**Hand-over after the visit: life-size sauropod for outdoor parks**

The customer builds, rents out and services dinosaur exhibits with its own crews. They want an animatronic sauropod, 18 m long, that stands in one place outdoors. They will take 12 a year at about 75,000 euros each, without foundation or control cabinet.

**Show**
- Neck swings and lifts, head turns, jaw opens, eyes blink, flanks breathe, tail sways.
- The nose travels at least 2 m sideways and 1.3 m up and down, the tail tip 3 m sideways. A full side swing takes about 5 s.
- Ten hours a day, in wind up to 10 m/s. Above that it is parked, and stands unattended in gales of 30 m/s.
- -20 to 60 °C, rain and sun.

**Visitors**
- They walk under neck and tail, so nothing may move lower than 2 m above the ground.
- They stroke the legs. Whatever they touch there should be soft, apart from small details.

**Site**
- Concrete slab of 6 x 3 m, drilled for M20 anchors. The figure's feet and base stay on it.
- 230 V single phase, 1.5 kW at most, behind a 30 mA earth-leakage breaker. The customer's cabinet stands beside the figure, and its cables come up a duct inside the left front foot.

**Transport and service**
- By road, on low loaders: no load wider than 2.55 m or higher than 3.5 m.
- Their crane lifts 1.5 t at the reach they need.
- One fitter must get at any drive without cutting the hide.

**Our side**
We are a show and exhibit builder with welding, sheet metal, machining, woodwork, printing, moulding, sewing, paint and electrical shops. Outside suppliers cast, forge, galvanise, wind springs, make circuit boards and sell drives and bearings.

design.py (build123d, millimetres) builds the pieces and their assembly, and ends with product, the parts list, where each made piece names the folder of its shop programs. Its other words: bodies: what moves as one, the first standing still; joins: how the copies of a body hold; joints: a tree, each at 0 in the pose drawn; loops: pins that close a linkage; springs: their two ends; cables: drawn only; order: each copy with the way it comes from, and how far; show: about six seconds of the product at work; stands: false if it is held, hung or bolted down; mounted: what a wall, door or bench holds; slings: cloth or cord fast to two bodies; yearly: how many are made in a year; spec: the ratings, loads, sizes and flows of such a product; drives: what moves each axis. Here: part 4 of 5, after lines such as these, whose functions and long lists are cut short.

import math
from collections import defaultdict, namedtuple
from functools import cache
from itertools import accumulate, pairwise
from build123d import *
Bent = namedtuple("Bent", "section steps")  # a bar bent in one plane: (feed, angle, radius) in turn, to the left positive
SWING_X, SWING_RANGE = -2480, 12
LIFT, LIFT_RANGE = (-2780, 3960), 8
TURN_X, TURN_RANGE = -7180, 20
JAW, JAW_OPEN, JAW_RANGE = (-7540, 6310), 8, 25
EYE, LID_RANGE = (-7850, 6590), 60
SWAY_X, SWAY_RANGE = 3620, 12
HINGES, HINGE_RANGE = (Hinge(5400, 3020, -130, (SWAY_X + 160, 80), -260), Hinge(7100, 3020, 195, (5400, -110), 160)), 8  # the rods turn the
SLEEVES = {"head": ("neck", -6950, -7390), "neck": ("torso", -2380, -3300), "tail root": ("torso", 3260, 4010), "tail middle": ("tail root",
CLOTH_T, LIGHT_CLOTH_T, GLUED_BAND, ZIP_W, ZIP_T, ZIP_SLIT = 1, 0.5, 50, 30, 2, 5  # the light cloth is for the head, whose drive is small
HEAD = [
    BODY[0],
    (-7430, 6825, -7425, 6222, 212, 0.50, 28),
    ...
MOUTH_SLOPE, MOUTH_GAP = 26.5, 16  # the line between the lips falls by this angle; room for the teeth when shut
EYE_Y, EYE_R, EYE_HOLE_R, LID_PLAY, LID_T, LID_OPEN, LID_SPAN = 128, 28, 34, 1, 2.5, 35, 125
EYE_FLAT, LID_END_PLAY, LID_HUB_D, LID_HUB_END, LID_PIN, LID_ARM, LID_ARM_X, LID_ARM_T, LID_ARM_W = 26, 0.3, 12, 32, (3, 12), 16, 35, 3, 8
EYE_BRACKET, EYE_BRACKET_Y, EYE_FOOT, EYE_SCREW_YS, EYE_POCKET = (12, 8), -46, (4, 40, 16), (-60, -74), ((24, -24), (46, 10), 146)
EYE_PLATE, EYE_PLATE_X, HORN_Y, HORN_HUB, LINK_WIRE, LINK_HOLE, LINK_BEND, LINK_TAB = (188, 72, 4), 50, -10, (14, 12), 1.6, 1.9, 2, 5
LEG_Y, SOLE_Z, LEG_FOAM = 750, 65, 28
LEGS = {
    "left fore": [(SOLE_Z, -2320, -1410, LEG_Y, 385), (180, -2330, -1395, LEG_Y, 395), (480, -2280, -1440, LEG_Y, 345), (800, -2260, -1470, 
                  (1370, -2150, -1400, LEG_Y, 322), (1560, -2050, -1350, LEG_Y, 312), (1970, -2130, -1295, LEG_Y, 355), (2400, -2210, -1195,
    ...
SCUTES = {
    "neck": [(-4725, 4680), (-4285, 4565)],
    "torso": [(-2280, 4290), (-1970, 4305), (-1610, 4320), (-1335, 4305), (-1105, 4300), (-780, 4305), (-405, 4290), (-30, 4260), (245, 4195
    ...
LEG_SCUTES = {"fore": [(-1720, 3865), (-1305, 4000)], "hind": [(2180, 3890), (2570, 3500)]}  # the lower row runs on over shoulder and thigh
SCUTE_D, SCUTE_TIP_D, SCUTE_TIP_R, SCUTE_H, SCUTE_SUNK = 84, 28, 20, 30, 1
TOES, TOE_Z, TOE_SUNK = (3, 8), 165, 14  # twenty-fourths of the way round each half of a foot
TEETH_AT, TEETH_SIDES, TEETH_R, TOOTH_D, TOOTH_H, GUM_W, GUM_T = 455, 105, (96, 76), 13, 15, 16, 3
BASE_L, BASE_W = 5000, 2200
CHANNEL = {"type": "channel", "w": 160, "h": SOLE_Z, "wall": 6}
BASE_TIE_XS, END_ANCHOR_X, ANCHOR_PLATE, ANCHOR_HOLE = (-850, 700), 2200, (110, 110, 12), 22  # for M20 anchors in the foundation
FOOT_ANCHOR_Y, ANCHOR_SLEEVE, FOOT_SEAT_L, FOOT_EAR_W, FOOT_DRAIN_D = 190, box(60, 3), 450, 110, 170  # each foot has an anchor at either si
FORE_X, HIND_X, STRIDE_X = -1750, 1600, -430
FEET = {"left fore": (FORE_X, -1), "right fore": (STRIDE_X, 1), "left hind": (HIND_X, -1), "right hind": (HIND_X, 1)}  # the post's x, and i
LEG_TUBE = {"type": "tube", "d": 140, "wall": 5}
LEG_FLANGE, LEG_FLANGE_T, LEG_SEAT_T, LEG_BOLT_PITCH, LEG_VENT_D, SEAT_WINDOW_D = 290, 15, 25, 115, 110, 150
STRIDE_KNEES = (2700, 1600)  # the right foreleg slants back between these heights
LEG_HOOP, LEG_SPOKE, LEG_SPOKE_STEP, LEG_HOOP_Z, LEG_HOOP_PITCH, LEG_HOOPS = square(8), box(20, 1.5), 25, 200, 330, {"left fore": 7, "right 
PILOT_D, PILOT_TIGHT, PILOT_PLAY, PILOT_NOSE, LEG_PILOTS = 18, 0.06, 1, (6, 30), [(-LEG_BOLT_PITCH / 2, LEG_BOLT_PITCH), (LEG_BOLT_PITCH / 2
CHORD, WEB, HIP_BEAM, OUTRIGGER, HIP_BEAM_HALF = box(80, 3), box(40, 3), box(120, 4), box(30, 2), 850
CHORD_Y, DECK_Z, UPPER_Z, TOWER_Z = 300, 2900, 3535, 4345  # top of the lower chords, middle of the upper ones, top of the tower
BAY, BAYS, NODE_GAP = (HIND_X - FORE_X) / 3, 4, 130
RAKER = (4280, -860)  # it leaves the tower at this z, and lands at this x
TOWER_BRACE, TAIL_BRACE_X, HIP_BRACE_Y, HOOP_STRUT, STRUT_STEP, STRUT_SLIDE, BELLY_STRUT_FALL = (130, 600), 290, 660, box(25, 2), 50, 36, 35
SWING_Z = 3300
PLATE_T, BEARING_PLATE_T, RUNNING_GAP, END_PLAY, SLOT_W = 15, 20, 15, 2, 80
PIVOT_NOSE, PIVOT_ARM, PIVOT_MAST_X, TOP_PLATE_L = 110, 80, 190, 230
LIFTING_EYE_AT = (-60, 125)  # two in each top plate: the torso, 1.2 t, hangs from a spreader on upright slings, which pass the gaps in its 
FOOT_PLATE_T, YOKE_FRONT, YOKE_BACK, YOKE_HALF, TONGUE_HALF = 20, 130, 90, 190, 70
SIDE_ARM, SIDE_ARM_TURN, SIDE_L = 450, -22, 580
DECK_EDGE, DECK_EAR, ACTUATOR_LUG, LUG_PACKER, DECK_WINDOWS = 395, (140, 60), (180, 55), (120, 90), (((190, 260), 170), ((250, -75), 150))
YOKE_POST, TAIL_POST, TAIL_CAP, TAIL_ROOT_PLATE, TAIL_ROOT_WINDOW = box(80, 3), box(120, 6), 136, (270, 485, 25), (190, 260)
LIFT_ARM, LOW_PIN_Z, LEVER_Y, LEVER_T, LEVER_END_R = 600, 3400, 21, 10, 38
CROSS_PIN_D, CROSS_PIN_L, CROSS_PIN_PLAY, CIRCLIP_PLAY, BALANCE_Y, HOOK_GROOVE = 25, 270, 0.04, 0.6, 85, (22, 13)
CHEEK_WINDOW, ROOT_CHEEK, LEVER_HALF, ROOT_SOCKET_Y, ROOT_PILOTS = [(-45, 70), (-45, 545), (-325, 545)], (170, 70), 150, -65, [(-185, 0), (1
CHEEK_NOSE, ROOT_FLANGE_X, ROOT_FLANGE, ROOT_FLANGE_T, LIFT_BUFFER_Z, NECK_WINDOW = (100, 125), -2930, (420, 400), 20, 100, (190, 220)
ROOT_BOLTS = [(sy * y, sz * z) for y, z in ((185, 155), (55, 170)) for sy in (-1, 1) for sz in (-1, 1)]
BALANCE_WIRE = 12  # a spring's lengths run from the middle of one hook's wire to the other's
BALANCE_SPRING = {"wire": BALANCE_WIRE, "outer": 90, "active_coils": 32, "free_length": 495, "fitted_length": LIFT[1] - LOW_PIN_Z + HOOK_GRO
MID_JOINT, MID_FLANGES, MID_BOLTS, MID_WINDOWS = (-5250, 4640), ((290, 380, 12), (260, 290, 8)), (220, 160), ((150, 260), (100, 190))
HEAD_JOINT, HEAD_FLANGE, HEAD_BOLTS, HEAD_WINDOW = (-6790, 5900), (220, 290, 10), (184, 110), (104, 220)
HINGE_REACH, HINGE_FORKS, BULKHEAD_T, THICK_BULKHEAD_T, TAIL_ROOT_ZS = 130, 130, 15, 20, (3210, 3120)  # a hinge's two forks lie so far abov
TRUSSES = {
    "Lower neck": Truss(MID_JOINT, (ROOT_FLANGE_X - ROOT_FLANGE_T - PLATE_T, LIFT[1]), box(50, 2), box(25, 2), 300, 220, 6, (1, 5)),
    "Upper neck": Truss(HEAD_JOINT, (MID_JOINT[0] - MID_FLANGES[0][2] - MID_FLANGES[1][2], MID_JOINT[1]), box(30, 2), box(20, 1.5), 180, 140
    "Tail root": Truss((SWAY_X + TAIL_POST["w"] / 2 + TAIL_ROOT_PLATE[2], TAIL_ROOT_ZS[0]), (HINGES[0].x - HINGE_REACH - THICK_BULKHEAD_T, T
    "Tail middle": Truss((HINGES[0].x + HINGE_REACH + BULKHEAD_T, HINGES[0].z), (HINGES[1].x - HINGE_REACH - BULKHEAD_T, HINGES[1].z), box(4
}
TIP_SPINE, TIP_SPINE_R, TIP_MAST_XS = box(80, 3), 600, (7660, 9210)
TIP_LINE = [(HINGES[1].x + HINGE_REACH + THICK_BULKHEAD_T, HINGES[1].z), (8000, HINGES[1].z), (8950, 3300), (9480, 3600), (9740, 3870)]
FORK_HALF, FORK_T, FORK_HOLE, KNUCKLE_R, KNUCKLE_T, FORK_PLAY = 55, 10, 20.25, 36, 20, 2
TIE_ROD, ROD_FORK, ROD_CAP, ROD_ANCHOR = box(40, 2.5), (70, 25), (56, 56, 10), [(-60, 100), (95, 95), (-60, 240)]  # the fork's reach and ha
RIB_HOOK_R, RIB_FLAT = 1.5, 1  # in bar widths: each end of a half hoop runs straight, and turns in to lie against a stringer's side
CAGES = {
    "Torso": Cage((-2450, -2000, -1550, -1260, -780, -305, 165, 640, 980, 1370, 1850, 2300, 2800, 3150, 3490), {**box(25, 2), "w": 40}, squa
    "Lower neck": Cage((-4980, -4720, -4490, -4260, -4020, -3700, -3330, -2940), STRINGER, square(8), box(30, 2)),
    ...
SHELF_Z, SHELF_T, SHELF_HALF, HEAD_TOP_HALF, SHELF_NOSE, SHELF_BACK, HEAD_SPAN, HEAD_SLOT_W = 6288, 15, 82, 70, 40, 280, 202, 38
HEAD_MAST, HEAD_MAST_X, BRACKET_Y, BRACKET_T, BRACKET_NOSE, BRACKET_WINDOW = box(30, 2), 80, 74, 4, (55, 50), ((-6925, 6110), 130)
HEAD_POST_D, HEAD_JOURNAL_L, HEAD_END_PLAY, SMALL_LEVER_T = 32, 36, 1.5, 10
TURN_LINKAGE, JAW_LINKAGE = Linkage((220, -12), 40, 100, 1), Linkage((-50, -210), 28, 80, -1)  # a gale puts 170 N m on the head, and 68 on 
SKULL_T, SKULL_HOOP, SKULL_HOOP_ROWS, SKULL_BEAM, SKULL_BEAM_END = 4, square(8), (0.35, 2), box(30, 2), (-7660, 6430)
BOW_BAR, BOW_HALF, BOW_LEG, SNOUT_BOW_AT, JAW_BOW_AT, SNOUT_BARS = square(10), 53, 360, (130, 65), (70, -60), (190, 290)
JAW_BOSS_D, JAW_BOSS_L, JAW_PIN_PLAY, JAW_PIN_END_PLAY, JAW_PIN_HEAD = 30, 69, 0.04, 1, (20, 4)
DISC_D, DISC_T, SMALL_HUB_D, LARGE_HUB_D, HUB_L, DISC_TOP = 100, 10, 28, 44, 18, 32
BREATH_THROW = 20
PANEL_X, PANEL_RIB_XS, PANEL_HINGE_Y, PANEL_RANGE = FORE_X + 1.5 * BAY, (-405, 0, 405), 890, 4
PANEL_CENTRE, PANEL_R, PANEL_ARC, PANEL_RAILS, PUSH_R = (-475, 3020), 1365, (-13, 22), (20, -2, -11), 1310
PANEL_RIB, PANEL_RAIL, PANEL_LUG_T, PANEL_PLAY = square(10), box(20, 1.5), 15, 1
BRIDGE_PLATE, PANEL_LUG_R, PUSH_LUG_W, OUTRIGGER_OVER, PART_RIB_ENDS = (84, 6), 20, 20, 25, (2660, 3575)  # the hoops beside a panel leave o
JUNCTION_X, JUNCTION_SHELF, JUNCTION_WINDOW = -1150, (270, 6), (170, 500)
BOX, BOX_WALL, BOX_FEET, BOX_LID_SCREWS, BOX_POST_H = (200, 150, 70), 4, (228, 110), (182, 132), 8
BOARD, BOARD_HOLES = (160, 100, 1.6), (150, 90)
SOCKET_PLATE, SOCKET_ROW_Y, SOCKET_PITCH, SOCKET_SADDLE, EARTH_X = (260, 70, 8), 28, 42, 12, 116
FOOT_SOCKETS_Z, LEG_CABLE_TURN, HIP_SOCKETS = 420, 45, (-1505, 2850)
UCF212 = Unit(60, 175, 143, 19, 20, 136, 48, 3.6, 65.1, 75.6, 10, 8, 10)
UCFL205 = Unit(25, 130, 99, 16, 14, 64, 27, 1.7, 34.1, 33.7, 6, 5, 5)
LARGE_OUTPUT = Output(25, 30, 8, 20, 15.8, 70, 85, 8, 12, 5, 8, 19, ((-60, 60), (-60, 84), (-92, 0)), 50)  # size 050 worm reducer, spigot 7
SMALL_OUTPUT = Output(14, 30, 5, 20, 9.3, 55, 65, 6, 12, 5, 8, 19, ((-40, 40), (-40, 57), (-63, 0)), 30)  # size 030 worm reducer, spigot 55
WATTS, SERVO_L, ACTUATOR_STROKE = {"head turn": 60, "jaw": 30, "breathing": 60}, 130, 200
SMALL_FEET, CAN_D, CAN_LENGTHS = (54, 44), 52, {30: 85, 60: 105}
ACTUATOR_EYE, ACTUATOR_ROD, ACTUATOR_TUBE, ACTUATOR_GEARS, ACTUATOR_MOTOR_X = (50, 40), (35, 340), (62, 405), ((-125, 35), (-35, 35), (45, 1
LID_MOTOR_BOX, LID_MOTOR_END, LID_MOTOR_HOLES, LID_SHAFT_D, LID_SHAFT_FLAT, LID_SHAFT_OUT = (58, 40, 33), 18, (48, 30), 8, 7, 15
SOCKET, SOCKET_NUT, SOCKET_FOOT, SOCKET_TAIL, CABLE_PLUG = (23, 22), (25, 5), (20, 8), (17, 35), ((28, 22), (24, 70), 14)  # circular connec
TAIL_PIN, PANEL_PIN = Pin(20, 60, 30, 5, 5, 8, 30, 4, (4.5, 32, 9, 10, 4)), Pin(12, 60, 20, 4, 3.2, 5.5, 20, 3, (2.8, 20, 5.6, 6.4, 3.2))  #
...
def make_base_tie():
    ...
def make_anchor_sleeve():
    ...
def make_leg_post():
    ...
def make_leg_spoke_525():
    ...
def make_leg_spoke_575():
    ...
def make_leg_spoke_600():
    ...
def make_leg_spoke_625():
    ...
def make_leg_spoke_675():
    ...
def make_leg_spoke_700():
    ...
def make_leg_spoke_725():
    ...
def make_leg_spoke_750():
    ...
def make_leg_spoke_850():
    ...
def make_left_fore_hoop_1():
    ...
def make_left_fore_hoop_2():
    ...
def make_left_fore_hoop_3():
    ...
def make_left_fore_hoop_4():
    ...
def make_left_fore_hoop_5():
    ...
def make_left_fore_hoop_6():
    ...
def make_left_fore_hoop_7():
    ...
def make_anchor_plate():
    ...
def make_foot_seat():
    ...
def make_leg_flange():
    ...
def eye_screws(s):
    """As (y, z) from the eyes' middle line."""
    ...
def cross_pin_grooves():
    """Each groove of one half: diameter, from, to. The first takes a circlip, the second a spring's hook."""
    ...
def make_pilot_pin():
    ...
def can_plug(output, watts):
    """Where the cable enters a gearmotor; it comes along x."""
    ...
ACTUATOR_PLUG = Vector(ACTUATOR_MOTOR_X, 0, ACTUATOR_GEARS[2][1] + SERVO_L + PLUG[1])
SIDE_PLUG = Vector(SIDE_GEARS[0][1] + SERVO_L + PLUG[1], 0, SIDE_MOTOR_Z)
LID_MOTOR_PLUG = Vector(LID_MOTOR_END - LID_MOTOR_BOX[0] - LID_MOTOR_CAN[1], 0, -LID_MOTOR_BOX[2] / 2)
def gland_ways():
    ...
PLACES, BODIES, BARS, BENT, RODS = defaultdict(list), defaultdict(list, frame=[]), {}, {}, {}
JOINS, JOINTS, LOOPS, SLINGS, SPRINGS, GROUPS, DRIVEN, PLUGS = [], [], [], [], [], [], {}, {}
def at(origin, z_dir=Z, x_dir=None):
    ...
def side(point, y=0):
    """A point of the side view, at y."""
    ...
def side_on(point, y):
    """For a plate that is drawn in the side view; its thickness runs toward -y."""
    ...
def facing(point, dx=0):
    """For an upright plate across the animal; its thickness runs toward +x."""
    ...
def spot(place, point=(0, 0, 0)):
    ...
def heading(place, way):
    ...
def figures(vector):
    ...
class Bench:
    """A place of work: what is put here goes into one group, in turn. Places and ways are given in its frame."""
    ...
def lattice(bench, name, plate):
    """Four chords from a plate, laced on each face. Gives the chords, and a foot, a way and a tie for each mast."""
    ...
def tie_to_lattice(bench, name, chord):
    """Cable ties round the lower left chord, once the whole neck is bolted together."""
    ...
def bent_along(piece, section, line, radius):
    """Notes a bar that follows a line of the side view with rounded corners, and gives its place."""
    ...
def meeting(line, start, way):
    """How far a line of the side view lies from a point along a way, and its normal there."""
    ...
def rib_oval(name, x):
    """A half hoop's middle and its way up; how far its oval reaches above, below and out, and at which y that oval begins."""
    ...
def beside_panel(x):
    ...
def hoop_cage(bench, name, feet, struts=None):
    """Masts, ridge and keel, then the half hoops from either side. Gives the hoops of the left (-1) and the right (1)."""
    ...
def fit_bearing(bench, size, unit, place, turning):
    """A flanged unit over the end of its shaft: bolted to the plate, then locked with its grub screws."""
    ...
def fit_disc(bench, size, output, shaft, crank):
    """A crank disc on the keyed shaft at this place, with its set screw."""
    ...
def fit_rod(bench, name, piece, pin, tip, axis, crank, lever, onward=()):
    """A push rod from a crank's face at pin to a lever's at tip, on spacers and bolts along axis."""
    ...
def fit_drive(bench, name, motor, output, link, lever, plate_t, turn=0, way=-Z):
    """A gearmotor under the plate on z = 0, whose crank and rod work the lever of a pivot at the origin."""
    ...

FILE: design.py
def lock_pin(bench, size, pin, piece, head, grip, length, onward=()):
    """A headed pin that is free to turn in its holes, with a washer and a split pin behind it. Gives its body."""
    body = f"{piece.lower()} {len(PLACES[piece]) + 1}"
    shank = bench.put(piece, head, [heading(head, Z) * (length + 10), *onward] if onward else heading(head, Z), length + 15, body)
    play = length - pin.end - pin.hole / 2 - grip - pin.washer_t
    bench.put(f"{size} washer", head * Pos(0, 0, -grip - play / 2 - pin.washer_t), heading(head, -Z), 20, body)
    bench.put(f"{size} split pin", head * at((0, pin.d / 2, pin.end - length), Y, X), heading(head, Y), 2 * pin.d, body, linked=shank)  # its legs are spread once it is through
    bench.hinge(body, bench.body, body, head.position, heading(head, Z))
    return body


def bush_eye(bench, middle, plate):
    """Two bushes in the upright eye of a knuckle or lever."""
    for way in (-Z, Z):
        bench.put("Tail bush", at(middle + way * KNUCKLE_T / 2, way), way, 25, press=plate)


def pin_fork(bench, middle, body, onward=()):
    """A pin through a fork and the bushed eye in it."""
    return lock_pin(bench.within(body=body), "Large", TAIL_PIN, "Large clevis pin", Pos(middle + Z * FORK_HIGH / 2), FORK_HIGH, TAIL_PIN.length, onward)


def press_pilots(bench, place, points, plate):
    bench.step([bench.copy("Pilot pin", place * Pos(point), press=plate) for point in points], heading(place, Z), 40)


def fit_sockets(bench, name, seats, piece="Panel socket"):
    PLUGS[name] = [bench.frame * seat for seat in seats]
    for seat in seats:
        bench.put(piece, seat, heading(seat, Z), SOCKET_TAIL[1] + 15)


def plug_in(site, name, body):
    for seat in PLUGS[name]:
        site.put("Cable plug", seat * Pos(0, 0, SOCKET[1] - CABLE_PLUG[2]), heading(seat, Z), 30, body)


def fit_earth(bench, seat):
    """On a bare spot of a socket plate, whose y this seat shares."""
    bench.put("Earth washer", seat, heading(seat, Z), 20)
    bench.put("Earth lug", seat * Pos(0, 0, EARTH_WASHER[2]) * Rot(0, 0, 90), heading(seat, Z), 20)
    bench.screw("Earth stud", seat * Pos(0, 0, EARTH_WASHER[2] + EARTH_LUG[2]), [(0, 0)])

# ---- Base and legs
def lay_base(site):
    """Gives the rail of each side."""
    half, top, ends, rails, seats = CHANNEL["w"] / 2, Z * SOLE_Z, [], {}, {}

    def tie(piece, x, reach, weld):
        return site.bar(piece, CHANNEL, top + (x, -reach, 0), top + (x, reach, 0), Z, across=X, weld=weld)

    ends.append(tie("Base end", half - BASE_L / 2, BASE_W / 2, []))
    for s in (-1, 1):
        rails[s] = site.bar("Base rail", CHANNEL, top + (2 * half - BASE_L / 2, s * LEG_Y, 0), top + (BASE_L / 2 - 2 * half, s * LEG_Y, 0), Z, across=-Y, weld=ends)
    tie("Base end", BASE_L / 2 - half, BASE_W / 2, rails.values())
    for x in BASE_TIE_XS:
        tie("Base tie", x, LEG_Y - half, rails.values())
    for s in (-1, 1):
        site.step([site.copy("Anchor plate", Pos(x, s * (LEG_Y + half + ANCHOR_PLATE[1] / 2), 0), weld=rails[s]) for x in both(END_ANCHOR_X)], Y * s)
    for x, s in FEET.values():
        seat = seats[x, s] = site.put("Foot seat", Pos(x, s * LEG_Y, SOLE_Z), Z, weld=rails[s])
        for y in (s * LEG_Y + dy for dy in both(FOOT_ANCHOR_Y)):
            stool = site.bar("Anchor sleeve", ANCHOR_SLEEVE, (x, y, ANCHOR_PLATE[2]), (x, y, SOLE_Z), X, weld=seat)
            site.put("Anchor plate", Pos(x, y, 0), X, weld=stool)
    for (x, s), seat in seats.items():
        press_pilots(site, Pos(x, s * LEG_Y, SOLE_Z + LEG_SEAT_T), LEG_PILOTS, seat)
    return rails


def hoop_leg(leg, name, post):
    """Each hoop is two halves between two spokes, which cross at the post and change sides from hoop to hoop. Gives the outer (1) and the inner (-1) halves."""
    (foot, s), bar, spoke, halves, ovals = FEET[name], LEG_HOOP["w"], LEG_SPOKE["w"], defaultdict(list), []
    off, level = (LEG_TUBE["d"] + spoke) / 2, (bar + spoke) / 2

    def lay_spoke(middle, way, reach, comes, weld):
        length = LEG_SPOKE_STEP * math.ceil((2 * reach - bar / 2) / LEG_SPOKE_STEP)
        return leg.bar(f"Leg spoke {length}", LEG_SPOKE, middle - way * length / 2, middle + way * length / 2, comes, across=Z.cross(way), weld=weld)

    for k, (z, front, rear, _, half) in enumerate(leg_hoop_rows(name), 1):
        reach, half = (size - LEG_FOAM - bar / 2 for size in ((rear - front) / 2, half))
        middle, line, (end, flank_r) = Vector((front + rear) / 2, s * LEG_Y, z), oval(reach, reach, half, 400), (round(r, 2) for r in oval_radii(reach, half))
        BENT[f"{name.capitalize()} hoop {k}"] = Bent(LEG_HOOP, [(0, 45, end), (0, 90, flank_r), (0, 45, end)])
        first = lay_spoke(middle + Y * (s * off) + Z * (level * (-1) ** k), X, min(line[:200], key=lambda point: abs(point[0] - off))[1], Y * s, post)
        ovals.append((f"{name.capitalize()} hoop {k}", middle, middle - X * (2 - math.sqrt(2)) * end / 2 - X * math.sqrt(0.5) * flank_r, line, first))
    for way in (1, -1):
        for k, (piece, middle, start, line, first) in enumerate(ovals):
            halves[way].append(leg.copy(piece, at(start, Z * (-s * way), Y * (s * way)), weld=first if way > 0 else halves[1][k]))
        leg.step(halves[way], Y * (s * way), 600)
    for k, ((_, middle, _, line, _), *pair) in enumerate(zip(ovals, halves[1], halves[-1]), 1):
        lay_spoke(Vector(foot - off, middle.Y, middle.Z - level * (-1) ** k), Y, min(line, key=lambda point: abs(middle.X + point[1] - foot + off))[0], -X, [post, *pair])
    return halves


def stand_leg(site, name):
    """Gives the leg's hoops."""
    foot, s = FEET[name]
    hip, y, leg = FORE_X if "fore" in name else HIND_X, s * LEG_Y, site.aside(f"{name} leg")
    tubes = [leg.put("Leg flange", Pos(foot, y, POST_FROM - LEG_FLANGE_T), None)]
    if foot == hip:
        tubes.append(leg.bar("Leg post", LEG_TUBE, (foot, y, POST_FROM), (hip, y, POST_TO), Z, weld=tubes[-1]))
    else:
        line = [Vector(foot, y, POST_FROM), Vector(foot, y, STRIDE_KNEES[1]), Vector(hip, y, STRIDE_KNEES[0]), Vector(hip, y, POST_TO)]
        mitre = (line[2] - line[1]).normalized() + Z
        for piece, (a, b), cuts in zip(("Shin tube", "Elbow tube", "Shoulder tube"), pairwise(line), pairwise((None, mitre, mitre, None))):
            tubes.append(leg.bar(piece, LEG_TUBE, a, b, Z, cuts, weld=tubes[-1]))
    leg.put("Leg flange", Pos(hip, y, POST_TO), Z, weld=tubes[-1])
    hoops = hoop_leg(leg, name, tubes[1])
    if name == "left fore":
        turned_out = Pos(foot, y, 0) * Rot(0, 0, LEG_CABLE_TURN)
        plate = turned_out * at((LEG_TUBE["d"] / 2 + SOCKET_PLATE[1] - SOCKET_SADDLE, 0, FOOT_SOCKETS_Z), -Z, -Y)
        leg.put("Socket plate", plate, heading(turned_out, X), weld=tubes[1])
        fit_sockets(leg, "foot", [plate * Pos(x, SOCKET_ROW_Y, SOCKET_PLATE[2]) for x in SOCKET_XS], "Base connector")
        fit_earth(leg, plate * Pos(EARTH_X, SOCKET_ROW_Y) * Rot(0, 180, 0))
        leg.strap("Leg cable tie", [turned_out * Pos(0, 0, z) for z in LEG_TIE_ZS], tubes[1])
    site.bring(leg, Z)
    site.screw("Leg bolt", Pos(foot, y, POST_FROM), LEG_BOLTS)
    return hoops


# ---- Torso
SWING, SWAY = Pos(SWING_X, 0, SWING_Z), Pos(SWAY_X, 0, DECK_Z) * Rot(0, 0, 180)
LEVER_EYE, LUG_EYE = (spot(SIDE_TURN, (SIDE_ARM, aside, SIDE_Z)) for aside in (0, SIDE_L))
HIP_PLATE = Pos(HIP_SOCKETS[0], CHORD["w"] / 2 - CHORD_Y, HIP_SOCKETS[1])


def weld_pivot_plates(bench, span, lower, upper):
    """Gives the deck plate, the top plate and the actuator's lug."""
    deck, lug = bench.put("Deck plate", Pos(), -X, 900, weld=lower), SIDE_TURN * Pos(SIDE_ARM, SIDE_L)
    packer = bench.put("Lug packer", lug * Pos(LUG_PACKER[0] / 2 - ACTUATOR_LUG[0], 0, BEARING_PLATE_T), Z, weld=deck)
    return deck, bench.put("Top plate", Pos(0, 0, span), -X, 400, weld=upper), bench.put("Actuator lug", lug * Pos(0, 0, FOOT_PLATE_Z), Z, weld=packer)


def weld_torso(bench):
    """With its pilots, bushes, sockets and lifting eyes. Gives the feet of the cage's masts, the struts that its hoops lie against, and the lower left chord."""
    half, end, under, inside = CHORD["w"] / 2, SWAY_X - PIVOT_ARM, UPPER_Z - CHORD["h"] / 2, CHORD_Y - CHORD["w"] / 2
    hip_top, arm_z = DECK_Z + HIP_BEAM["h"], (SWING_Z - half, TOWER_Z - half)
    lower, upper, towers, arms_of, beams, seats, feet, struts = {}, {}, {}, {}, {}, {}, [], defaultdict(list)

    def crosswise(piece, section, x, z, reach, way, weld):
        return bench.bar(piece, section, (x, -reach, z), (x, reach, z), way, across=X, weld=weld)

    beams[FORE_X] = crosswise("Hip beam", HIP_BEAM, FORE_X, (DECK_Z + hip_top) / 2, HIP_BEAM_HALF, Z, [])
    for s in (-1, 1):
        lower[s] = bench.bar("Lower chord", CHORD, (FORE_X - 2 * half, s * CHORD_Y, LOWER_Z), (end, s * CHORD_Y, LOWER_Z), -Z, weld=beams[FORE_X])
    beams[HIND_X] = crosswise("Hip beam", HIP_BEAM, HIND_X, (DECK_Z + hip_top) / 2, HIP_BEAM_HALF, Z, lower.values())
    for s in (-1, 1):
        y = s * CHORD_Y
        for x, beam in beams.items():
            seats[x, s] = bench.put("Hip seat", Pos(x, s * LEG_Y, DECK_Z - LEG_SEAT_T), -Z, weld=beam)
        towers[s] = bench.bar("Tower post", CHORD, (FORE_X, y, hip_top), (FORE_X, y, TOWER_Z), Z, weld=beams[FORE_X])
        upper[s] = bench.bar("Upper chord", CHORD, (FORE_X + half, y, UPPER_Z), (end, y, UPPER_Z), Y * s, weld=towers[s])
        for x in NODES[1:]:
            piece, foot, z = ("Hip post", beams[x], hip_top) if x in beams else ("Torso post", lower[s], DECK_Z)
            bench.bar(piece, WEB, (x, y, z), (x, y, under), Y * s, weld=[foot, upper[s]])
        for k, (a, b) in enumerate(pairwise(NODES)):
            z = (DECK_Z, under)[:: (-1) ** k]
            bench.bar("Torso side brace", WEB, (a + NODE_GAP, y, z[0]), (b - NODE_GAP, y, z[1]), Y * s, (Z, Z), weld=[lower[s], upper[s]])
        bench.bar("Rump brace", WEB, (NODES[-1] + NODE_GAP / 2, y, DECK_Z), (SWAY_X - TAIL_BRACE_X, y, under), Y * s, (Z, Z), weld=[lower[s], upper[s]])
        bench.bar("Raker", WEB, (FORE_X + half, y, RAKER[0]), (RAKER[1], y, UPPER_Z + half), Y * s, (X, Z), weld=[towers[s], upper[s]])
        for x, holder in ((FORE_X, towers[s]), (HIND_X, upper[s])):
            bench.bar("Hip brace", WEB, (x, s * HIP_BRACE_Y, hip_top), (x, s * TRUSS_HALF, UPPER_Z), Y * s + Z, (Z, Y), X, [beams[x], holder])
        arms_of[s] = [bench.bar("Tower arm", CHORD, (SWING_X + PIVOT_ARM, y, z), (FORE_X - half, y, z), Y * s, weld=towers[s]) for z in arm_z]
    for z, chords, way in ((LOWER_Z, lower, -Z), (UPPER_Z, upper, Z)):
        for k, (a, b) in enumerate(pairwise(NODES)):
            if z == UPPER_Z or not a < PANEL_X < b:
                y = inside * (-1) ** k
                bench.bar("Torso plan brace", WEB, (a + NODE_GAP, y, z), (b - NODE_GAP, -y, z), way, (Y, Y), Z, chords.values())
    crosswise("Torso tie", WEB, FORE_X, UPPER_Z, inside, X * -1, towers.values())
    for k, x in enumerate(NODES):
        below = (DECK_Z, beams[x]) if x in beams else (LOWER_Z - WEB["h"] / 2, crosswise("Torso tie", WEB, x, LOWER_Z, inside, -Z, lower.values()))
        if abs(x - PANEL_X) < BAY:
            above = PANEL_HINGE_Z + OUTRIGGER["h"] / 2, crosswise("Outrigger", OUTRIGGER, x, PANEL_HINGE_Z, PANEL_HINGE_Y + OUTRIGGER_OVER, Z, upper.values())
        else:
            z, chords = (UPPER_Z, upper) if k else (arm_z[1], towers)
            above = z + WEB["h"] / 2, crosswise("Torso tie", WEB, x, z, inside, Z, chords.values())
        feet += [(Vector(x, 0, z), way, holder) for (z, holder), way in ((above, Z), (below, -Z))]
    neck_plates = weld_pivot_plates(bench.within(SWING), SWING_SPAN, *zip(*arms_of.values()))
    tail_plates = weld_pivot_plates(bench.within(SWAY), SWAY_SPAN, lower.values(), upper.values())
    pivots = (SWING, SWING_SPAN, neck_plates), (SWAY, SWAY_SPAN, tail_plates)
    for frame, span, (deck, top, _) in pivots:
        feet += [(spot(frame, (PIVOT_MAST_X, 0, span + BEARING_PLATE_T)), Z, top), (spot(frame, (PIVOT_MAST_X, 0, 0)), -Z, deck)]
    for s in (-1, 1):
        x, y = (PIVOT_ARM + TOP_PLATE_L) / 2, s * CHORD_Y
        bench.within(SWAY).bar("Rump post", WEB, (x, y, BEARING_PLATE_T), (x, y, SWAY_SPAN), Y * s, weld=tail_plates[:2])
        bench.within(SWING).bar("Tower brace", WEB, (TOWER_BRACE[0], y, BEARING_PLATE_T), (TOWER_BRACE[1], y, SWING_SPAN + BEARING_PLATE_T), Y * s, (Z, Z), weld=[neck_plates[0], arms_of[s][1]])
    bench.put("Junction shelf", Pos(JUNCTION_X, 0, DECK_Z), Z, weld=lower.values())
    bench.put("Bridge plate", Pos(PANEL_X, 0, DECK_Z) * Rot(0, 0, 90), Z, weld=lower.values())
    bench.put("Socket plate", HIP_PLATE, Y, weld=lower[-1])
    anchor = bench.put("Rod anchor", Pos(SWAY_X, 0, DECK_Z - KNUCKLE_T), -Z, weld=tail_plates[0])
    cage = CAGES["Torso"]
    for k, x in enumerate(cage.stations, 1):
        if SWING_X + PIVOT_ARM < x < end:
            middle, _, above, below, out, begin = rib_oval("Torso", x)
            for level in (0, 1):
                z = (arm_z if x < FORE_X else (LOWER_Z, UPPER_Z))[level] + both(half + HOOP_STRUT["h"] / 2)[level]
                beside, slants = x + (cage.rib["w"] + HOOP_STRUT["w"]) / 2, beside_panel(x) and not level  # then it passes under the panel
                start, way = (Vector(beside, CHORD_Y, LOWER_Z - half), Y.rotate(Axis.X, -BELLY_STRUT_FALL)) if slants else (Vector(beside, inside, z), Y)
                hoop = [Vector(beside, begin + y, middle.Z + up) - start for y, up in oval(above, below, out, 200)]
                reach = round(min((point for point in hoop if point.dot(way) > 0), key=lambda point: point.cross(way).length).dot(way) + cage.rib["w"] / 2)
                length = reach if slants else STRUT_STEP * math.ceil((reach - STRUT_SLIDE) / STRUT_STEP)  # a level one lies across its chord, and is slid out to its hoop
                for s in (-1, 1):
                    holder, ends = arms_of[s][level] if x < FORE_X else (lower, upper)[level][s], [Vector(p.X, s * p.Y, p.Z) for p in (start + way * (reach - length), start + way * reach)]
                    struts[x, s].append(bench.bar(f"Belly strut {k}" if slants else f"Hoop strut {length}", HOOP_STRUT, *ends, Y * s, (Z if slants else None, None), X, holder))
    for (x, s), seat in seats.items():
        press_pilots(bench, Pos(x, s * LEG_Y, DECK_Z - LEG_SEAT_T) * Rot(180, 0, 0), [(dx, -dy) for dx, dy in LEG_PILOTS], seat)
    for frame, span, (_, _, lug) in pivots:
        bush_eye(bench.within(frame), LUG_EYE, lug)
        for y in both(LIFTING_EYE_AT[1]):
            bench.put("Lifting eye", frame * Pos(LIFTING_EYE_AT[0], y, span + BEARING_PLATE_T), Z, 50)
    bush_eye(bench, rod_eyes(HINGES[0])[0], anchor)
    fit_sockets(bench, "hip", [HIP_PLATE * Pos(x, SOCKET_ROW_Y) * Rot(0, 180, 0) for x in SOCKET_XS])
    return feet, struts, lower[-1]


def weld_foot(bench):
    plate = bench.put("Foot plate", Pos(0, 0, FOOT_PLATE_Z), None)
    bench.put("Trunnion", at((0, 0, FOOT_PLATE_Z), -Z), -Z, weld=plate)
    return plate


def hang_pivot(bench, name, rotor, span, reach):
    """The actuator is pinned to its lug; a yoke or the tail's root slides into the plates' slots and the actuator's fork, and gets its bearings."""
    case, rod, way = f"{name} actuator", f"{name} rod", (LEVER_EYE - LUG_EYE).normalized()
    DRIVEN[name] = bench.step([bench.copy("Side actuator", at(LUG_EYE, Z, way), case), bench.copy("Side actuator rod", at(LEVER_EYE, Z, -way), rod)], way, 2 * SIDE_L)
    pin_fork(bench, LUG_EYE, "frame")
    bench.bring(rotor, -X, 900)
    fit_bearing(bench, "Large", UCF212, at((0, 0, 0), -Z, X), rotor.body)
    fit_bearing(bench, "Large", UCF212, Pos(0, 0, span + BEARING_PLATE_T), rotor.body)
    bench.hinge(name, "frame", rotor.body, (0, 0, 0), Z, both(reach))
    pin = pin_fork(bench, LEVER_EYE, rotor.body)
    bench.hinge(f"{name} tilt", "frame", case, LUG_EYE, Z, both(2))
    bench.hinge(f"{name} stroke", case, rod, LEVER_EYE, way, both(ACTUATOR_STROKE / 2), "slide")
    bench.loop(rod, pin, LEVER_EYE, Z)
    PLUGS[name] = bench.frame * at(LUG_EYE, Z, way) * at(SIDE_PLUG, X)


def bush_levers(bench, middle, plates):
    """A bush from outside in each of the two plates that a cross pin rocks in."""
    for s, plate in zip((-1, 1), plates):
        bench.put("Lift bush", at(middle + Y * (s * (LEVER_Y + LEVER_T)), Y * s), Y * s, 25, press=plate)


def fit_neck_root(bench):
    yoke, low, high = bench.within(SWING).aside("yoke", "yoke"), Vector(PIN_X, 0, LOW_PIN_Z), Vector(PIN_X, 0, LIFT[1])
    foot = weld_foot(yoke)
    ribs = [yoke.put("Yoke rib", side_on((0, LEVER_Z), y), Z, weld=foot) for y in (-LEVER_Y, LEVER_Y + LEVER_T)]
    cheeks = [yoke.put("Yoke cheek", side_on((0, 0), y), Z, weld=foot) for y in (BEARING_PLATE_T - YOKE_HALF, YOKE_HALF)]
    posts = [yoke.bar("Yoke post", YOKE_POST, (0, y, LEVER_Z), (0, y, YOKE_TOP), Z, weld=[foot, cheek]) for y, cheek in zip(both(YOKE_HALF - BEARING_PLATE_T - YOKE_POST["w"] / 2), cheeks)]
    head = yoke.put("Yoke head plate", Pos(0, 0, YOKE_TOP), Z, weld=cheeks + posts)
    yoke.put("Trunnion", Pos(0, 0, YOKE_TOP + PLATE_T), Z, weld=head)
    bush_eye(yoke, LEVER_EYE, foot)
    bush_levers(yoke, low - SWING.position, ribs)
    hang_pivot(bench.within(SWING), "neck swing", yoke, SWING_SPAN, SWING_RANGE)

    root, bench = bench.aside("neck root", "neck"), bench.within(body="yoke")
    flange = root.put("Root flange", facing((ROOT_FLANGE_X, LIFT[1]), -ROOT_FLANGE_T), None)
    levers = [root.put("Lift lever", side_on(LIFT, y), X, weld=flange) for y in (-LEVER_Y, LEVER_Y + LEVER_T)]
    for s in (-1, 1):
        cheek = root.put("Root cheek", side_on(LIFT, s * ROOT_CHEEK_Y + (s < 0) * PLATE_T), X, weld=flange)
        root.put("Trunnion", at(side(LIFT, s * ROOT_CHEEK_Y), Y * s), Y * s, weld=cheek)
    root.step([root.copy("Buffer", facing((ROOT_FLANGE_X, LIFT[1])) * Pos(point)) for point in corners(2 * YOKE_HALF - BEARING_PLATE_T, 2 * LIFT_BUFFER_Z)], X, 40)
    bush_levers(root, high, levers)
    face = at((ROOT_FLANGE_X - ROOT_FLANGE_T, 0, LIFT[1]), -X, Y)
    press_pilots(root, face, ROOT_PILOTS, flange)
    fit_sockets(root, "neck", [face * Pos(ROOT_SOCKET_Y, z) for z in SOCKET_XS[1:-1]])
    bench.bring(root, -X, 900)
    for s in (-1, 1):
        fit_bearing(bench, "Large", UCF212, at(side(LIFT, s * YOKE_HALF), Y * s, -X), "neck")
    bench.hinge("neck lift", "yoke", "neck", side(LIFT), Y, both(LIFT_RANGE))

    DRIVEN["neck lift"] = bench.step([bench.copy("Lift actuator", Pos(low), "actuator"), bench.copy("Lift actuator rod", Pos(high), "actuator rod")], [Z * 100, X * 220])
    for middle, body in ((low, "yoke"), (high, "neck")):
        pin = bench.put("Cross pin", at(middle, Y), -Y, CROSS_PIN_L, body)
        for s in (-1, 1):
            bench.step([bench.copy("Circlip", at(middle + Y * (s * (cross_pin_grooves()[0][1] + 0.05)), Y * s, X), body, snap=pin)], None, in_place="opened")
    for s in (-1, 1):
        hook = Y * (s * BALANCE_Y) - Z * (HOOK_GROOVE[0] + BALANCE_WIRE) / 2
        spring = bench.put("Balance spring", Pos(low + hook), Y * s)
        SPRINGS.append({"copy": spring, "from": ["yoke", figures(low + hook)], "to": ["neck", figures(low + hook + Z * BALANCE_SPRING["fitted_length"])]})
    bench.hinge("actuator tilt", "yoke", "actuator", low, Y, both(2))
    bench.hinge("actuator stroke", "actuator", "actuator rod", high, Z, both(ACTUATOR_STROKE / 2), "slide")
    bench.loop("actuator rod", "neck", high, Y)
    bench.strap("Motor cable tie", [Pos(low + Vector(ACTUATOR_MOTOR_X, 0, MOTOR_TIE_Z))], DRIVEN["neck lift"][0], "actuator")
    PLUGS["neck lift"] = Pos(low + ACTUATOR_PLUG)


def fit_breathing(bench):
    """A gearmotor with a crank at either end of its shaft swings both rib panels out. Gives the ribs of each."""
    shaft_z, depth = DECK_Z + BRIDGE_PLATE[1] + SMALL_OUTPUT.body[1][1], -SMALL_OUTPUT.body[2][0]
    seat, crank = at((PANEL_X + depth / 2, 0, shaft_z), X, -Y), "breathing crank"
    shaft = at((depth / 2, 0, shaft_z), X, Z)
    DRIVEN["breathing"] = bench.step([bench.copy("Breathing gearmotor", seat), bench.copy("Breathing gearmotor shaft", Pos(PANEL_X, 0, 0) * shaft, crank)], Z)
    bench.screw("Gearmotor bolt", at((PANEL_X, 0, DECK_Z), -Z, Y), corners(*SMALL_FEET))
    bench.hinge("breathing", "frame", crank, (PANEL_X, 0, shaft_z), X)
    PLUGS["breathing"] = seat * at(can_plug(SMALL_OUTPUT, WATTS["breathing"]), -X)
    panels = {}
    for s, word in ((1, "right"), (-1, "left")):
        here, body = bench.within(Pos(PANEL_X, 0, 0) * Rot(0, 0, 90 - 90 * s)), f"{word} ribs"
        panel, first, rails = here.aside(body, body), math.radians(PANEL_ARC[0]), []
        BENT["Panel rib"] = Bent(PANEL_RIB, [(0, PANEL_ARC[1] - PANEL_ARC[0], PANEL_R)])
        places = [at((x, *on_panel(PANEL_ARC[0], PANEL_R)), X, (0, -math.sin(first), math.cos(first))) for x in PANEL_RIB_XS]
        ribs = [panel.put("Panel rib", places[0], None)]
        for angle in PANEL_RAILS:
            out, line = Y.rotate(Axis.X, angle), Vector(0, *on_panel(angle, PANEL_RAIL_R))
            rails.append(panel.bar("Panel rail", PANEL_RAIL, line - X * PANEL_HALF, line + X * PANEL_HALF, -out, across=out, weld=ribs))
        ribs += panel.step([panel.copy("Panel rib", place, weld=rails) for place in places[1:]], Y)
        hinge, face = Vector(0, PANEL_HINGE_Y, PANEL_HINGE_Z), depth / 2 + DISC_TOP
        tip, out = Vector(face, *on_panel(PANEL_RAILS[1], PUSH_R)), Y.rotate(Axis.X, PANEL_RAILS[1])
        panel.put("Push lug", at(tip - X * SMALL_LEVER_T, X, out), -out, weld=rails[1])
        for e in (-1, 1):
            panel.put("Panel lug", at(hinge + X * (e * PANEL_HALF), X * e, Vector(0, *on_panel(PANEL_RAILS[0], PANEL_RAIL_R)) - hinge), X * e, weld=rails[0])
        for e, lug in zip((-1, 1), BODIES[body][-2:]):
            panel.put("Bronze bush", at(hinge + X * (e * (PANEL_HALF + PANEL_LUG_T)), X * e), X * e, 30, press=lug)
        here.bring(panel, Y)
        for e in (-1, 1):
            head = at(hinge + X * (e * (BAY + OUTRIGGER["w"]) / 2), X * e, Y)
            lock_pin(here, "Small", PANEL_PIN, "Small clevis pin", head, (BAY + OUTRIGGER["w"]) / 2 - PANEL_HALF, PANEL_PIN.length)
        here.hinge(body, "frame", body, hinge, X, [0, PANEL_RANGE])
        fit_disc(here, "Small", SMALL_OUTPUT, shaft, crank)
        fit_rod(here, f"{word} breathing", "Breathing push rod", Vector(face, -BREATH_THROW, shaft_z), tip, X, crank, body, [Z * 60, Y * 1200])
        panels[s] = ribs
    return panels


def fit_junction_box(bench):
    bench = bench.within(Pos(JUNCTION_X, 0, DECK_Z + JUNCTION_SHELF[1]))
    bench.put("Junction box", Pos(), Z)
    bench.screw("Box bolt", Pos(0, 0, BOX_WALL), corners(*BOX_FEET))
    bench.put("Fuse board", Pos(0, 0, BOX_FLOOR), Z)
    bench.screw("Board screw", Pos(0, 0, BOX_FLOOR + BOARD[2]), corners(*BOARD_HOLES), room=BOX[2])
    for way in gland_ways():
        bench.put("Gland", way.location, way.z_dir, 30)
    bench.put("Junction box lid", Pos(0, 0, BOX[2]), Z)
    bench.screw("Box lid screw", Pos(0, 0, BOX[2] + BOX_WALL), corners(*BOX_LID_SCREWS))


# ---- Tail
def rod_eyes(hinge):
    """The two ends of the tie rod that turns a hinge."""
    return [Vector(*point, hinge.z + hinge.rod_z) for point in (hinge.anchor, (hinge.x, hinge.lever))]


def knuckle_eyes(hinge):
    return [side(hinge) + Z * level for level in both(HINGE_FORKS)]


def weld_forks(bench, hinge, plate, thickness, chords):
    """The bulkhead at the end of a length of tail, with its two forks."""
    end = bench.put(plate, facing(hinge, -HINGE_REACH - thickness), X, weld=chords)
    for eye in knuckle_eyes(hinge):
        for dz in FORK_LEVELS:
            bench.put("Fork plate", Pos(eye + Z * dz), X, weld=end)
    return end


def weld_knuckles(bench, hinge, plate):
    """The bulkhead at the start of a length of tail, with two knuckles and a lever. Gives it, and each eye with its plate."""
    start, (low, high), lever = bench.put(plate, facing(hinge, HINGE_REACH), None), knuckle_eyes(hinge), rod_eyes(hinge)[1]

    def knuckle(eye, piece="Knuckle"):
        return bench.put(piece, Pos(eye - Z * KNUCKLE_T / 2), -X, weld=start)

    shared = lever.Z == low.Z
    first = knuckle(low, "Lever knuckle" if shared else "Knuckle")
    return start, [(low, first), (high, knuckle(high)), (lever, first if shared else knuckle(lever))]


def weld_tail_root(bench):
    root, anchor = bench.aside("tail root", "tail root"), rod_eyes(HINGES[1])[0]
    pivot = root.within(SWAY).aside("tail post")
    foot = weld_foot(pivot)
    post = pivot.bar("Tail post", TAIL_POST, (0, 0, LEVER_Z), (0, 0, TAIL_POST_TOP), Z, weld=foot)
    cap = pivot.put("Tail post cap", Pos(0, 0, TAIL_POST_TOP), Z, weld=post)
    pivot.put("Trunnion", Pos(0, 0, TAIL_POST_TOP + PLATE_T), Z, weld=cap)
    on_foot = facing((TRUSSES["Tail root"].start[0], DECK_Z + LEVER_Z + TAIL_ROOT_PLATE[1] / 2), -TAIL_ROOT_PLATE[2])
    chords, feet = lattice(root, "Tail root", root.put("Tail root plate", on_foot, None, weld=[post, foot]))
    root.bring(pivot, -X)
    end = weld_forks(root, HINGES[0], "Large bulkhead", THICK_BULKHEAD_T, chords)
    knuckle = root.put("Knuckle", at(anchor - Z * KNUCKLE_T / 2, Z, -X), X, weld=end)
    ribs = hoop_cage(root, "Tail root", feet)
    bush_eye(root, anchor, knuckle)
    bush_eye(root.within(SWAY), LEVER_EYE, foot)
    return root, ribs


def weld_tie_rod(site, name, front, rear):
    """A tube with a cap and a fork at each end."""
    rod, along = site.aside(name, name), (rear - front).normalized()
    reach = along * (ROD_FORK[0] + ROD_CAP[2])
    tube = rod.bar(name.capitalize(), TIE_ROD, front + reach, rear - reach, None, across=along.cross(Z))
    for eye, out in ((front, -along), (rear, along)):
        cap = rod.put("Rod cap", at(eye - out * reach.length, out, Z), out, weld=tube)
        for dz in FORK_LEVELS:
            rod.put("Rod fork", at(eye + Z * dz, Z, out), out, weld=cap)
    return rod


def pin_on(site, word, hinge, anchored, on, length, eyes):
    """A tie rod slides in through the hoops of the last length; then the next one goes into its fork and that length's two."""
    front, rear = rod_eyes(hinge)
    rod = weld_tie_rod(site, f"{word} tie rod", front, rear)
    site.bring(rod, rear - front, round((rear - front).length, -2) + 200)
    pin_fork(site, front, anchored, [X * 150 + Y * math.copysign(700, front.Y)])
    for eye, plate in eyes:
        bush_eye(length, eye, plate)
    site.bring(length, X, 600)
    for eye in knuckle_eyes(hinge):
        pin_fork(site, eye, on)
    pin = pin_fork(site, rear, length.body)
    site.hinge(f"{word} tail hinge", on, length.body, side(hinge), Z, both(HINGE_RANGE))
    site.hinge(rod.body, anchored, rod.body, front, Z)
    site.loop(rod.body, pin, rear, Z)


def fit_tail(site):
    """Gives the hoops of the middle length and of the tip."""
    middle, tip = site.aside("tail middle", "tail middle"), site.aside("tail tip", "tail tip")
    start, eyes = weld_knuckles(middle, HINGES[0], "Small bulkhead")
    chords, feet = lattice(middle, "Tail middle", start)
    weld_forks(middle, HINGES[1], "Small bulkhead", BULKHEAD_T, chords)
    ribs = [hoop_cage(middle, "Tail middle", feet)]
    pin_on(site, "middle", HINGES[0], "frame", "tail root", middle, eyes)

    start, eyes = weld_knuckles(tip, HINGES[1], "Tip bulkhead")
    line, feet = [side(point) for point in TIP_LINE], []
    spine = tip.put("Tail tip spine", bent_along("Tail tip spine", TIP_SPINE, line, TIP_SPINE_R), X, weld=start)
    for x in TIP_MAST_XS:
        far, up = meeting(line, X * x, Z)
        feet += [(Vector(x, 0, far) + up * (s * TIP_SPINE["w"] / 2), up * s, spine) for s in (-1, 1)]
    ribs.append(hoop_cage(tip, "Tail tip", feet))
    pin_on(site, "last", HINGES[1], "tail root", "tail middle", tip, eyes)
    return ribs


# ---- Neck and head
def in_jaw(jaw, along, up, y=0):
    """A frame in the upper (1) or lower (-1) jaw: x toward the lips, z up."""
    origin = side(in_mouth(jaw, along, up), y)
    return at(origin, side(in_mouth(jaw, along, up + 1), y) - origin, side(in_mouth(jaw, along + 1, up), y) - origin)


def fit_eyes(bench):
    """Each eye, with its lid pinned on, is screwed to the eye plate; the motor behind that works both lids by a horn and two wires."""
    seat, middle = at((EYE_PLATE_X + EYE_PLATE[2], HORN_Y, 0), -X, Z), Y * HORN_Y
    DRIVEN["eyelids"] = bench.step([bench.copy("Eyelid motor", seat), bench.copy("Eyelid motor shaft", seat, "eyelids")], [X * (LID_SHAFT_OUT + 5), Y * -300])
    bench.screw("Lid motor screw", seat * Pos(0, 0, EYE_PLATE[2]), lid_motor_holes())
    bench.put("Lid horn", Pos(middle), -X, 30, "eyelids", glue=DRIVEN["eyelids"][1])
    bench.hinge("eyelids", "head", "eyelids", middle, X, [0, LID_RANGE])
    PLUGS["eyelids"] = bench.frame * seat * at(LID_MOTOR_PLUG, -X)
    for s, word in ((1, "right"), (-1, "left")):
        group, centre, lid, link = bench.aside(f"{word} eye"), Y * (s * EYE_Y), f"{word} eyelid", f"{word} lid link"
        ball = group.put(f"{word.capitalize()} eye", Pos(centre), None)
        group.put(lid.capitalize(), Pos(centre), Z, 80, lid)
        for way in (-X, X):
            group.put("Lid pin", at(centre + way * (LID_HUB_END - LID_PIN[1]), way), way, 25, glue=ball)
        bench.bring(group, -X, 150)
        bench.screw("Eye screw", at(X * (EYE_PLATE_X - EYE_FOOT[0]), -X, Y), [(y, -z) for y, z in eye_screws(s)])
        first, last = (origin + Vector(LID_ARM_X, *on_arm(angle)) for origin, angle in zip((middle, centre), lid_arms(s)))
        along, run = (last - first).normalized(), round((last - first).length - 2 * LINK_BEND, 2)
        BENT[link.capitalize()] = Bent({"type": "round", "d": LINK_WIRE}, [*((feed, angle, LINK_BEND) for feed, angle in ((LINK_TAB, 90), (LID_ARM_T, -90), (run, -90), (LID_ARM_T, 90))), (LINK_TAB, 0, 0)])
        start = first - along * (LINK_TAB + LINK_BEND) - X * (LID_ARM_T / 2 + LINK_BEND)
        bench.step([bench.copy(link.capitalize(), at(start, along.cross(X), along), link)], None, in_place="threaded")
        bench.hinge(lid, "head", lid, centre, X * -s, [0, LID_RANGE])
        bench.hinge(link, "eyelids", link, first, X)
        bench.loop(link, lid, last, X)

def weld_skull(bench):
    """Post, lever, plate, snout and hoops, with the jaw, the eyes and both motors. Gives the head and what its skins are glued to."""
    head, hoops = bench.aside("head", "head"), []
    post = head.put("Head post", Pos(TURN_X, 0, SHELF_Z - UCFL205.short), None)
    head.put("Head lever", Pos(TURN_X, 0, SHELF_Z + DISC_TOP - SMALL_LEVER_T) * Rot(0, 0, arms(TURN_LINKAGE)[2]), -Z, weld=post)
    plate = head.put("Skull plate", side_on(JAW, SKULL_Y + SKULL_T), Y, weld=post)
    beam = side(SKULL_BEAM_END, SKULL_Y - SKULL_BEAM["w"] / 2)
    head.bar("Skull beam", SKULL_BEAM, beam, (TURN_X - HEAD_POST_D / 2, beam.Y, beam.Z), -Y, weld=[plate, post])
    boss = head.put("Jaw boss", side_on(JAW, JAW_BOSS_L / 2), Y, weld=plate)
    reach, down = BOW_HALF - BOW_BAR["w"] / 2, heading(in_jaw(1, 0, 0), -Z)
    bars = [head.bar("Snout bar", BOW_BAR, *(side(in_mouth(1, along, SNOUT_BOW_AT[1]), y) for y in both(reach)), down, across=down, weld=plate) for along in SNOUT_BARS]
    BENT["Mouth bow"] = Bent(BOW_BAR, [(BOW_LEG, 180, BOW_HALF), (BOW_LEG, 0, 0)])
    snout = head.put("Mouth bow", in_jaw(1, *SNOUT_BOW_AT, BOW_HALF), down, weld=bars)
    for piece, place in zip(("Nape hoop", "Skull hoop"), SKULL_HOOP_ROWS):
        row, bar, flat = between(HEAD, place), SKULL_HOOP["w"], SKULL_Y + SKULL_T
        half, up = row[4] - row[6] - bar / 2, (side(row) - side(row[2:])).normalized()
        crown, flank_r = (round(r, 2) for r in oval_radii(depths(row)[0] - row[6] - bar / 2, half - flat))
        BENT[piece] = Bent(SKULL_HOOP, [(RIB_FLAT * bar, 45, flank_r), (0, 45, crown), (2 * flat, 45, crown), (0, 45, flank_r), (RIB_FLAT * bar, 0, 0)])
        hoops.append(head.put(piece, at(side(on_row(row, -RIB_FLAT * bar), -half), up.cross(Y), up), up, weld=plate))
    head.put("Eye plate", facing(EYE, EYE_PLATE_X), -X, weld=plate)
    for s in (-1, 1):
        head.put("Bronze bush", at(side(JAW, s * JAW_BOSS_L / 2), Y * s), Y * s, 30, press=boss)

    jaw = head.aside("jaw", "jaw")
    bow = jaw.put("Mouth bow", in_jaw(-1, *JAW_BOW_AT, BOW_HALF), None)
    for piece, y in (("Jaw lug", SMALL_LEVER_T - JAW_LEVER_Y), ("Jaw lever", JAW_LEVER_Y)):
        jaw.put(piece, side_on(JAW, y), Z, weld=bow)
    head.bring(jaw, -Z)
    lock_pin(head.within(body="jaw"), "Small", PANEL_PIN, "Jaw pin", at(side(JAW, -JAW_LEVER_Y), -Y, X), 2 * JAW_LEVER_Y, JAW_PIN_L)
    head.hinge("jaw", "head", "jaw", side(JAW), -Y, [-JAW_OPEN, JAW_RANGE - JAW_OPEN])
    fit_drive(head.within(at(side(JAW, SKULL_Y), Y, X)), "jaw", "Jaw gearmotor", SMALL_OUTPUT, JAW_LINKAGE, "jaw", SKULL_T, 180, [Z * -115, Y * 400])
    fit_eyes(head.within(Pos(side(EYE))))
    return head, [snout, *hoops], bow


def fit_neck(site):
    """Gives the hoops of both lengths, and what the head's and the jaw's skins are glued to."""
    neck, upper, bracket = (site.aside(name, "neck") for name in ("neck", "upper neck", "head bracket"))
    root = TRUSSES["Lower neck"].end
    chords, feet = lattice(neck, "Lower neck", neck.put("Tapped mid flange", facing(MID_JOINT, -MID_FLANGES[0][2]), None))
    neck.put("Neck flange", facing(root), X, weld=chords)
    ribs = [hoop_cage(neck, "Lower neck", feet)]
    tie_chords = {"Lower neck": chords[0]}

    chords, feet = lattice(upper, "Upper neck", upper.put("Tapped head flange", facing(HEAD_JOINT, -HEAD_FLANGE[2]), None))
    upper.put("Mid flange", facing(TRUSSES["Upper neck"].end), X, weld=chords)
    ribs.append(hoop_cage(upper, "Upper neck", feet))
    tie_chords["Upper neck"] = chords[0]
    neck.bring(upper, -X)
    neck.screw("Mid flange bolt", at(side(TRUSSES["Upper neck"].end), -X, Y), corners(*MID_BOLTS))

    flange = bracket.put("Head flange", facing(HEAD_JOINT, -2 * HEAD_FLANGE[2]), None)
    cheeks = [bracket.put("Bracket cheek", side_on((TURN_X, SHELF_Z), y), -X, weld=flange) for y in (-BRACKET_Y, BRACKET_Y + BRACKET_T)]
    shelf = bracket.within(Pos(TURN_X, 0, SHELF_Z))
    mast = shelf.bar("Head mast", HEAD_MAST, (HEAD_MAST_X, 0, SHELF_T), (HEAD_MAST_X, 0, HEAD_SPAN), Z, weld=shelf.put("Head shelf", Pos(), Z, weld=cheeks))
    shelf.put("Head top plate", Pos(0, 0, HEAD_SPAN), Z, weld=mast)
    head, skull, bow = weld_skull(bracket)
    bracket.bring(head, -X, 400)
    fit_bearing(shelf, "Small", UCFL205, at((0, 0, 0), -Z, X), "head")
    fit_bearing(shelf, "Small", UCFL205, Pos(0, 0, HEAD_SPAN + SHELF_T), "head")
    shelf.hinge("head turn", "neck", "head", (0, 0, 0), Z, both(TURN_RANGE))
    fit_drive(shelf, "head turn", "Head gearmotor", LARGE_OUTPUT, TURN_LINKAGE, "head", SHELF_T)
    neck.bring(bracket, [Z.rotate(Axis.Y, -47.5) * 580, Z * 80, X * -600])
    neck.screw("Head flange bolt", at(side(HEAD_JOINT) - X * 2 * HEAD_FLANGE[2], -X, Y), corners(*HEAD_BOLTS))
    for name, chord in tie_chords.items():
        tie_to_lattice(neck, name, chord)
    site.bring(neck, -X, 600)
    site.screw("Neck bolt", at(side(root), -X, Y), ROOT_BOLTS, "neck")
    plug_in(site, "neck", "neck")
    return {s: ribs[0][s] + ribs[1][s] for s in (-1, 1)}, skull, bow


# ---- Skins, and what is set into them
SIDES = {1: "Right", -1: "Left"}


def glue_skins(bench, part, body, holders):
    """Both halves of a length of skin, glued to its hoops and to each other."""
    halves = {}
    for s, word in SIDES.items():
        halves[s] = bench.put(f"{word} {part} skin", Pos(), Y * s, 1500, body, glue=[*holders[s], *halves.values()])
    return halves


def zip_in(bench, name, skin, way, body=None):
    """A service flap, in the zip that lines its opening."""
    band = bench.put(f"{name} flap zip", Pos(), way, 400, body, glue=skin)
    bench.put(f"{name} flap", Pos(), way, 400, body, glue=band)


def lay_cloth(bench, part, s, bodies, foams, beside=()):
    """Stretch cloth, glued to the foam of two bodies."""
    cloth = bench.put(f"Stretch cloth at {SIDES[s].lower()} {part}", Pos(), Y * s, 900, bodies[0], glue=[*foams, *beside])
    SLINGS.append([cloth, *bodies])
    return cloth


def body_of(part):
    return "frame" if part == "torso" else part


def close_joint(site, part, skins):
    """Gives the two halves of the sleeve that leads to this length of skin."""
    before, halves = SLEEVES[part][0], {}
    for s in SIDES:
        halves[s] = lay_cloth(site, part, s, (body_of(before), part), (skins[before][s], skins[part][s]), halves.values())
    site.put(f"{part.capitalize()} sleeve zip", Pos(), -Z, 900, body_of(before), sew=halves.values())
    return halves


def on_skin(rings, x, z):
    """The point of the right side at (x, z), and its normal."""
    for scale in scales_of(rings):
        sides = [(b[0] - a[0]) * (z - a[2]) - (b[2] - a[2]) * (x - a[0]) for a, b in pairwise(scale + scale[:1])]
        if min(sides) * max(sides) >= 0:
            a, b, c = map(Vector, scale)
            normal = (b - a).cross(c - a).normalized()
            return Vector(x, a.Y - (normal.X * (x - a.X) + normal.Z * (z - a.Z)) / normal.Y, z), normal * math.copysign(1, normal.Y)
    raise ValueError("it lies beside the skin")


def glue_scute(site, rings, place, s, skin, body="frame", lift=-SCUTE_SUNK):
    point, normal = (Vector(v.X, s * v.Y, v.Z) for v in on_skin(rings, *place))
    return site.copy("Scute", at(point + normal * lift, normal), body, glue=skin)


def set_scutes(site, part, halves, sleeves):
    for s in SIDES:
        scutes = []
        for x, z in SCUTES[part]:
            cloth = next((sleeves[name] for name, (_, *ends) in SLEEVES.items() if min(ends) < x < max(ends)), None)
            scutes.append(glue_scute(site, rings_between(x - 600, x + 600), (x, z), s, (cloth or halves)[s], body_of(part), CLOTH_T if cloth else -SCUTE_SUNK))
        site.step(scutes, Y * s + Z, 200)


def glue_leg_half(site, leg, way, holders):
    s, row = FEET[leg][1], (TOE_Z, *LEGS[leg][1][1:])
    skin = site.put(f"{leg.capitalize()} {'outer' if way > 0 else 'inner'} skin", Pos(), Y * (s * way), 900 if way > 0 else 450, glue=holders)
    rim = [Vector(x, s * y, z) for x, y, z in leg_ring(row, way, 24)]
    for k in TOES:
        out = (rim[k + 1] - rim[k - 1]).cross(Z).normalized() * (-s * way)
        site.put("Toenail", at(rim[k] - out * TOE_SUNK, Z.cross(out), Z), out, glue=skin)
    return skin


def dress_head(site, skull, bow):
    halves, jaws = {}, {}
    for s, word in SIDES.items():
        halves[s] = site.put(f"{word} head skin", Pos(), Y * s, 500, "head", glue=[*skull, *halves.values()])
    for s, word in SIDES.items():
        jaws[s] = site.put(f"{word} jaw skin", Pos(), Y * s, 500, "jaw", glue=[bow, *jaws.values()])
    lips = heading(in_jaw(0, 0, 0), X)
    site.put("Tongue", in_jaw(-1, 0, -MOUTH_GAP / 2) * Rot(90, 0, 0), lips, 500, "jaw", glue=jaws.values())
    site.put("Lower teeth", in_jaw(-1, TEETH_AT - 2 * TEETH_SIDES, -MOUTH_GAP / 2), lips, 400, "jaw", glue=jaws.values())
    site.put("Upper teeth", in_jaw(1, TEETH_AT - 2 * TEETH_SIDES, MOUTH_GAP / 2) * Rot(180, 0, 0), lips, 400, "head", glue=halves.values())
    zip_in(site, "Head", halves[-1], -Y, "head")
    return halves


def build():
    """From the base up. Gives the steps on site."""
    site, torso = Bench("site", "frame"), Bench("torso", "frame")
    rails = lay_base(site)
    leg_hoops = {leg: stand_leg(site, leg) for leg in FEET}
    inner = {leg: glue_leg_half(site, leg, -1, [rails[FEET[leg][1]], *leg_hoops[leg][-1]]) for leg in FEET}
    zip_in(site, "Ankle", inner["left fore"], Y)

    feet, struts, chord = weld_torso(torso)
    fit_neck_root(torso)
    root, root_ribs = weld_tail_root(torso)
    hang_pivot(torso.within(SWAY), "tail sway", root, SWAY_SPAN, SWAY_RANGE)
    panels = fit_breathing(torso)
    fit_junction_box(torso)
    hoops = hoop_cage(torso, "Torso", feet, struts)  # it closes round the drives, which are covered while it is welded and its seams painted
    torso.strap("Chord cable tie", [at((x, -CHORD_Y, LOWER_Z), X, -Z) for x in CHORD_TIE_XS], chord)
    skins = {"torso": glue_skins(torso, "torso", "frame", hoops)}  # it hangs by its eyes, or stands on trestles under its hip seats
    zip_in(torso, "Belly", skins["torso"][-1], -Y)
    zip_in(torso, "Motor", skins["torso"][-1], -Y)
    for s, word in SIDES.items():
        body = f"{word.lower()} ribs"
        lay_cloth(torso, "flank", s, ("frame", body), (skins["torso"][s], torso.put(f"{word} flank", Pos(), Y * s, 400, body, glue=panels[s])))
    site.bring(torso, Z, 2500)
    for leg, (_, s) in FEET.items():
        flange = at((FORE_X if "fore" in leg else HIND_X, s * LEG_Y, POST_TO), -Z, X)
        for x, y in LEG_BOLTS:  # in at the open flank, past the post, and up
            site.put(locked("Leg bolt"), flange * Pos(x, y), [Z * -(BOLTS["Leg bolt"][1] + PILOT_NOSE[1] + 5), X * math.copysign(LEG_FLANGE / 2 - abs(x), x), Y * (s * LEG_Y)])
    plug_in(site, "hip", "frame")
    fit_earth(site, HIP_PLATE * Pos(EARTH_X, SOCKET_ROW_Y) * Rot(0, 180, 0))

    tail_ribs = fit_tail(site)
    neck_ribs, skull, bow = fit_neck(site)
    for part, ribs in zip(("tail root", "tail middle", "tail tip", "neck"), (root_ribs, *tail_ribs, neck_ribs)):
        skins[part] = glue_skins(site, part, part, ribs)
    skins["head"] = dress_head(site, skull, bow)
    sleeves = {part: close_joint(site, part, skins) for part in SLEEVES}
    for leg, (_, s) in FEET.items():
        skin, rings = glue_leg_half(site, leg, 1, [inner[leg], skins["torso"][s], *leg_hoops[leg][1]]), leg_rings(leg, 1)
        site.step([glue_scute(site, rings, place, s, skin) for place in LEG_SCUTES[leg.split()[1]]], Y * s + Z, 200)
    for part in SCUTES:
        set_scutes(site, part, skins[part], sleeves)
    return site.steps


STEPS = build()


def placed(piece, name):
    return [place * piece for place in PLACES[name]]


if __name__ == "__main__":
    assembly = Compound(children=[
        *placed(make_base_end(), "Base end"),  # Base end
        *placed(make_base_rail(), "Base rail"),  # Base rail
        *placed(make_base_tie(), "Base tie"),  # Base tie
        *placed(make_anchor_plate(), "Anchor plate"),  # Anchor plate
        *placed(make_foot_seat(), "Foot seat"),  # Foot seat
        *placed(make_anchor_sleeve(), "Anchor sleeve"),  # Anchor sleeve
        *placed(make_pilot_pin(), "Pilot pin"),  # Pilot pin
        *placed(make_leg_flange(), "Leg flange"),  # Leg flange
        *placed(make_leg_post(), "Leg post"),  # Leg post
        *placed(make_leg_spoke_850(), "Leg spoke 850"),  # Leg spoke 850
        *placed(make_leg_spoke_750(), "Leg spoke 750"),  # Leg spoke 750
        *placed(make_leg_spoke_700(), "Leg spoke 700"),  # Leg spoke 700
        *placed(make_leg_spoke_625(), "Leg spoke 625"),  # Leg spoke 625
        *placed(make_left_fore_hoop_1(), "Left fore hoop 1"),  # Left fore hoop 1
        *placed(make_left_fore_hoop_2(), "Left fore hoop 2"),  # Left fore hoop 2
        *placed(make_left_fore_hoop_3(), "Left fore hoop 3"),  # Left fore hoop 3
        *placed(make_left_fore_hoop_4(), "Left fore hoop 4"),  # Left fore hoop 4
        *placed(make_left_fore_hoop_5(), "Left fore hoop 5"),  # Left fore hoop 5
        *placed(make_left_fore_hoop_6(), "Left fore hoop 6"),  # Left fore hoop 6
        *placed(make_left_fore_hoop_7(), "Left fore hoop 7"),  # Left fore hoop 7
        *placed(make_leg_spoke_725(), "Leg spoke 725"),  # Leg spoke 725
        *placed(make_leg_spoke_600(), "Leg spoke 600"),  # Leg spoke 600
        *placed(make_leg_spoke_525(), "Leg spoke 525"),  # Leg spoke 525
        *placed(make_leg_spoke_575(), "Leg spoke 575"),  # Leg spoke 575
        *placed(make_leg_spoke_675(), "Leg spoke 675"),  # Leg spoke 675
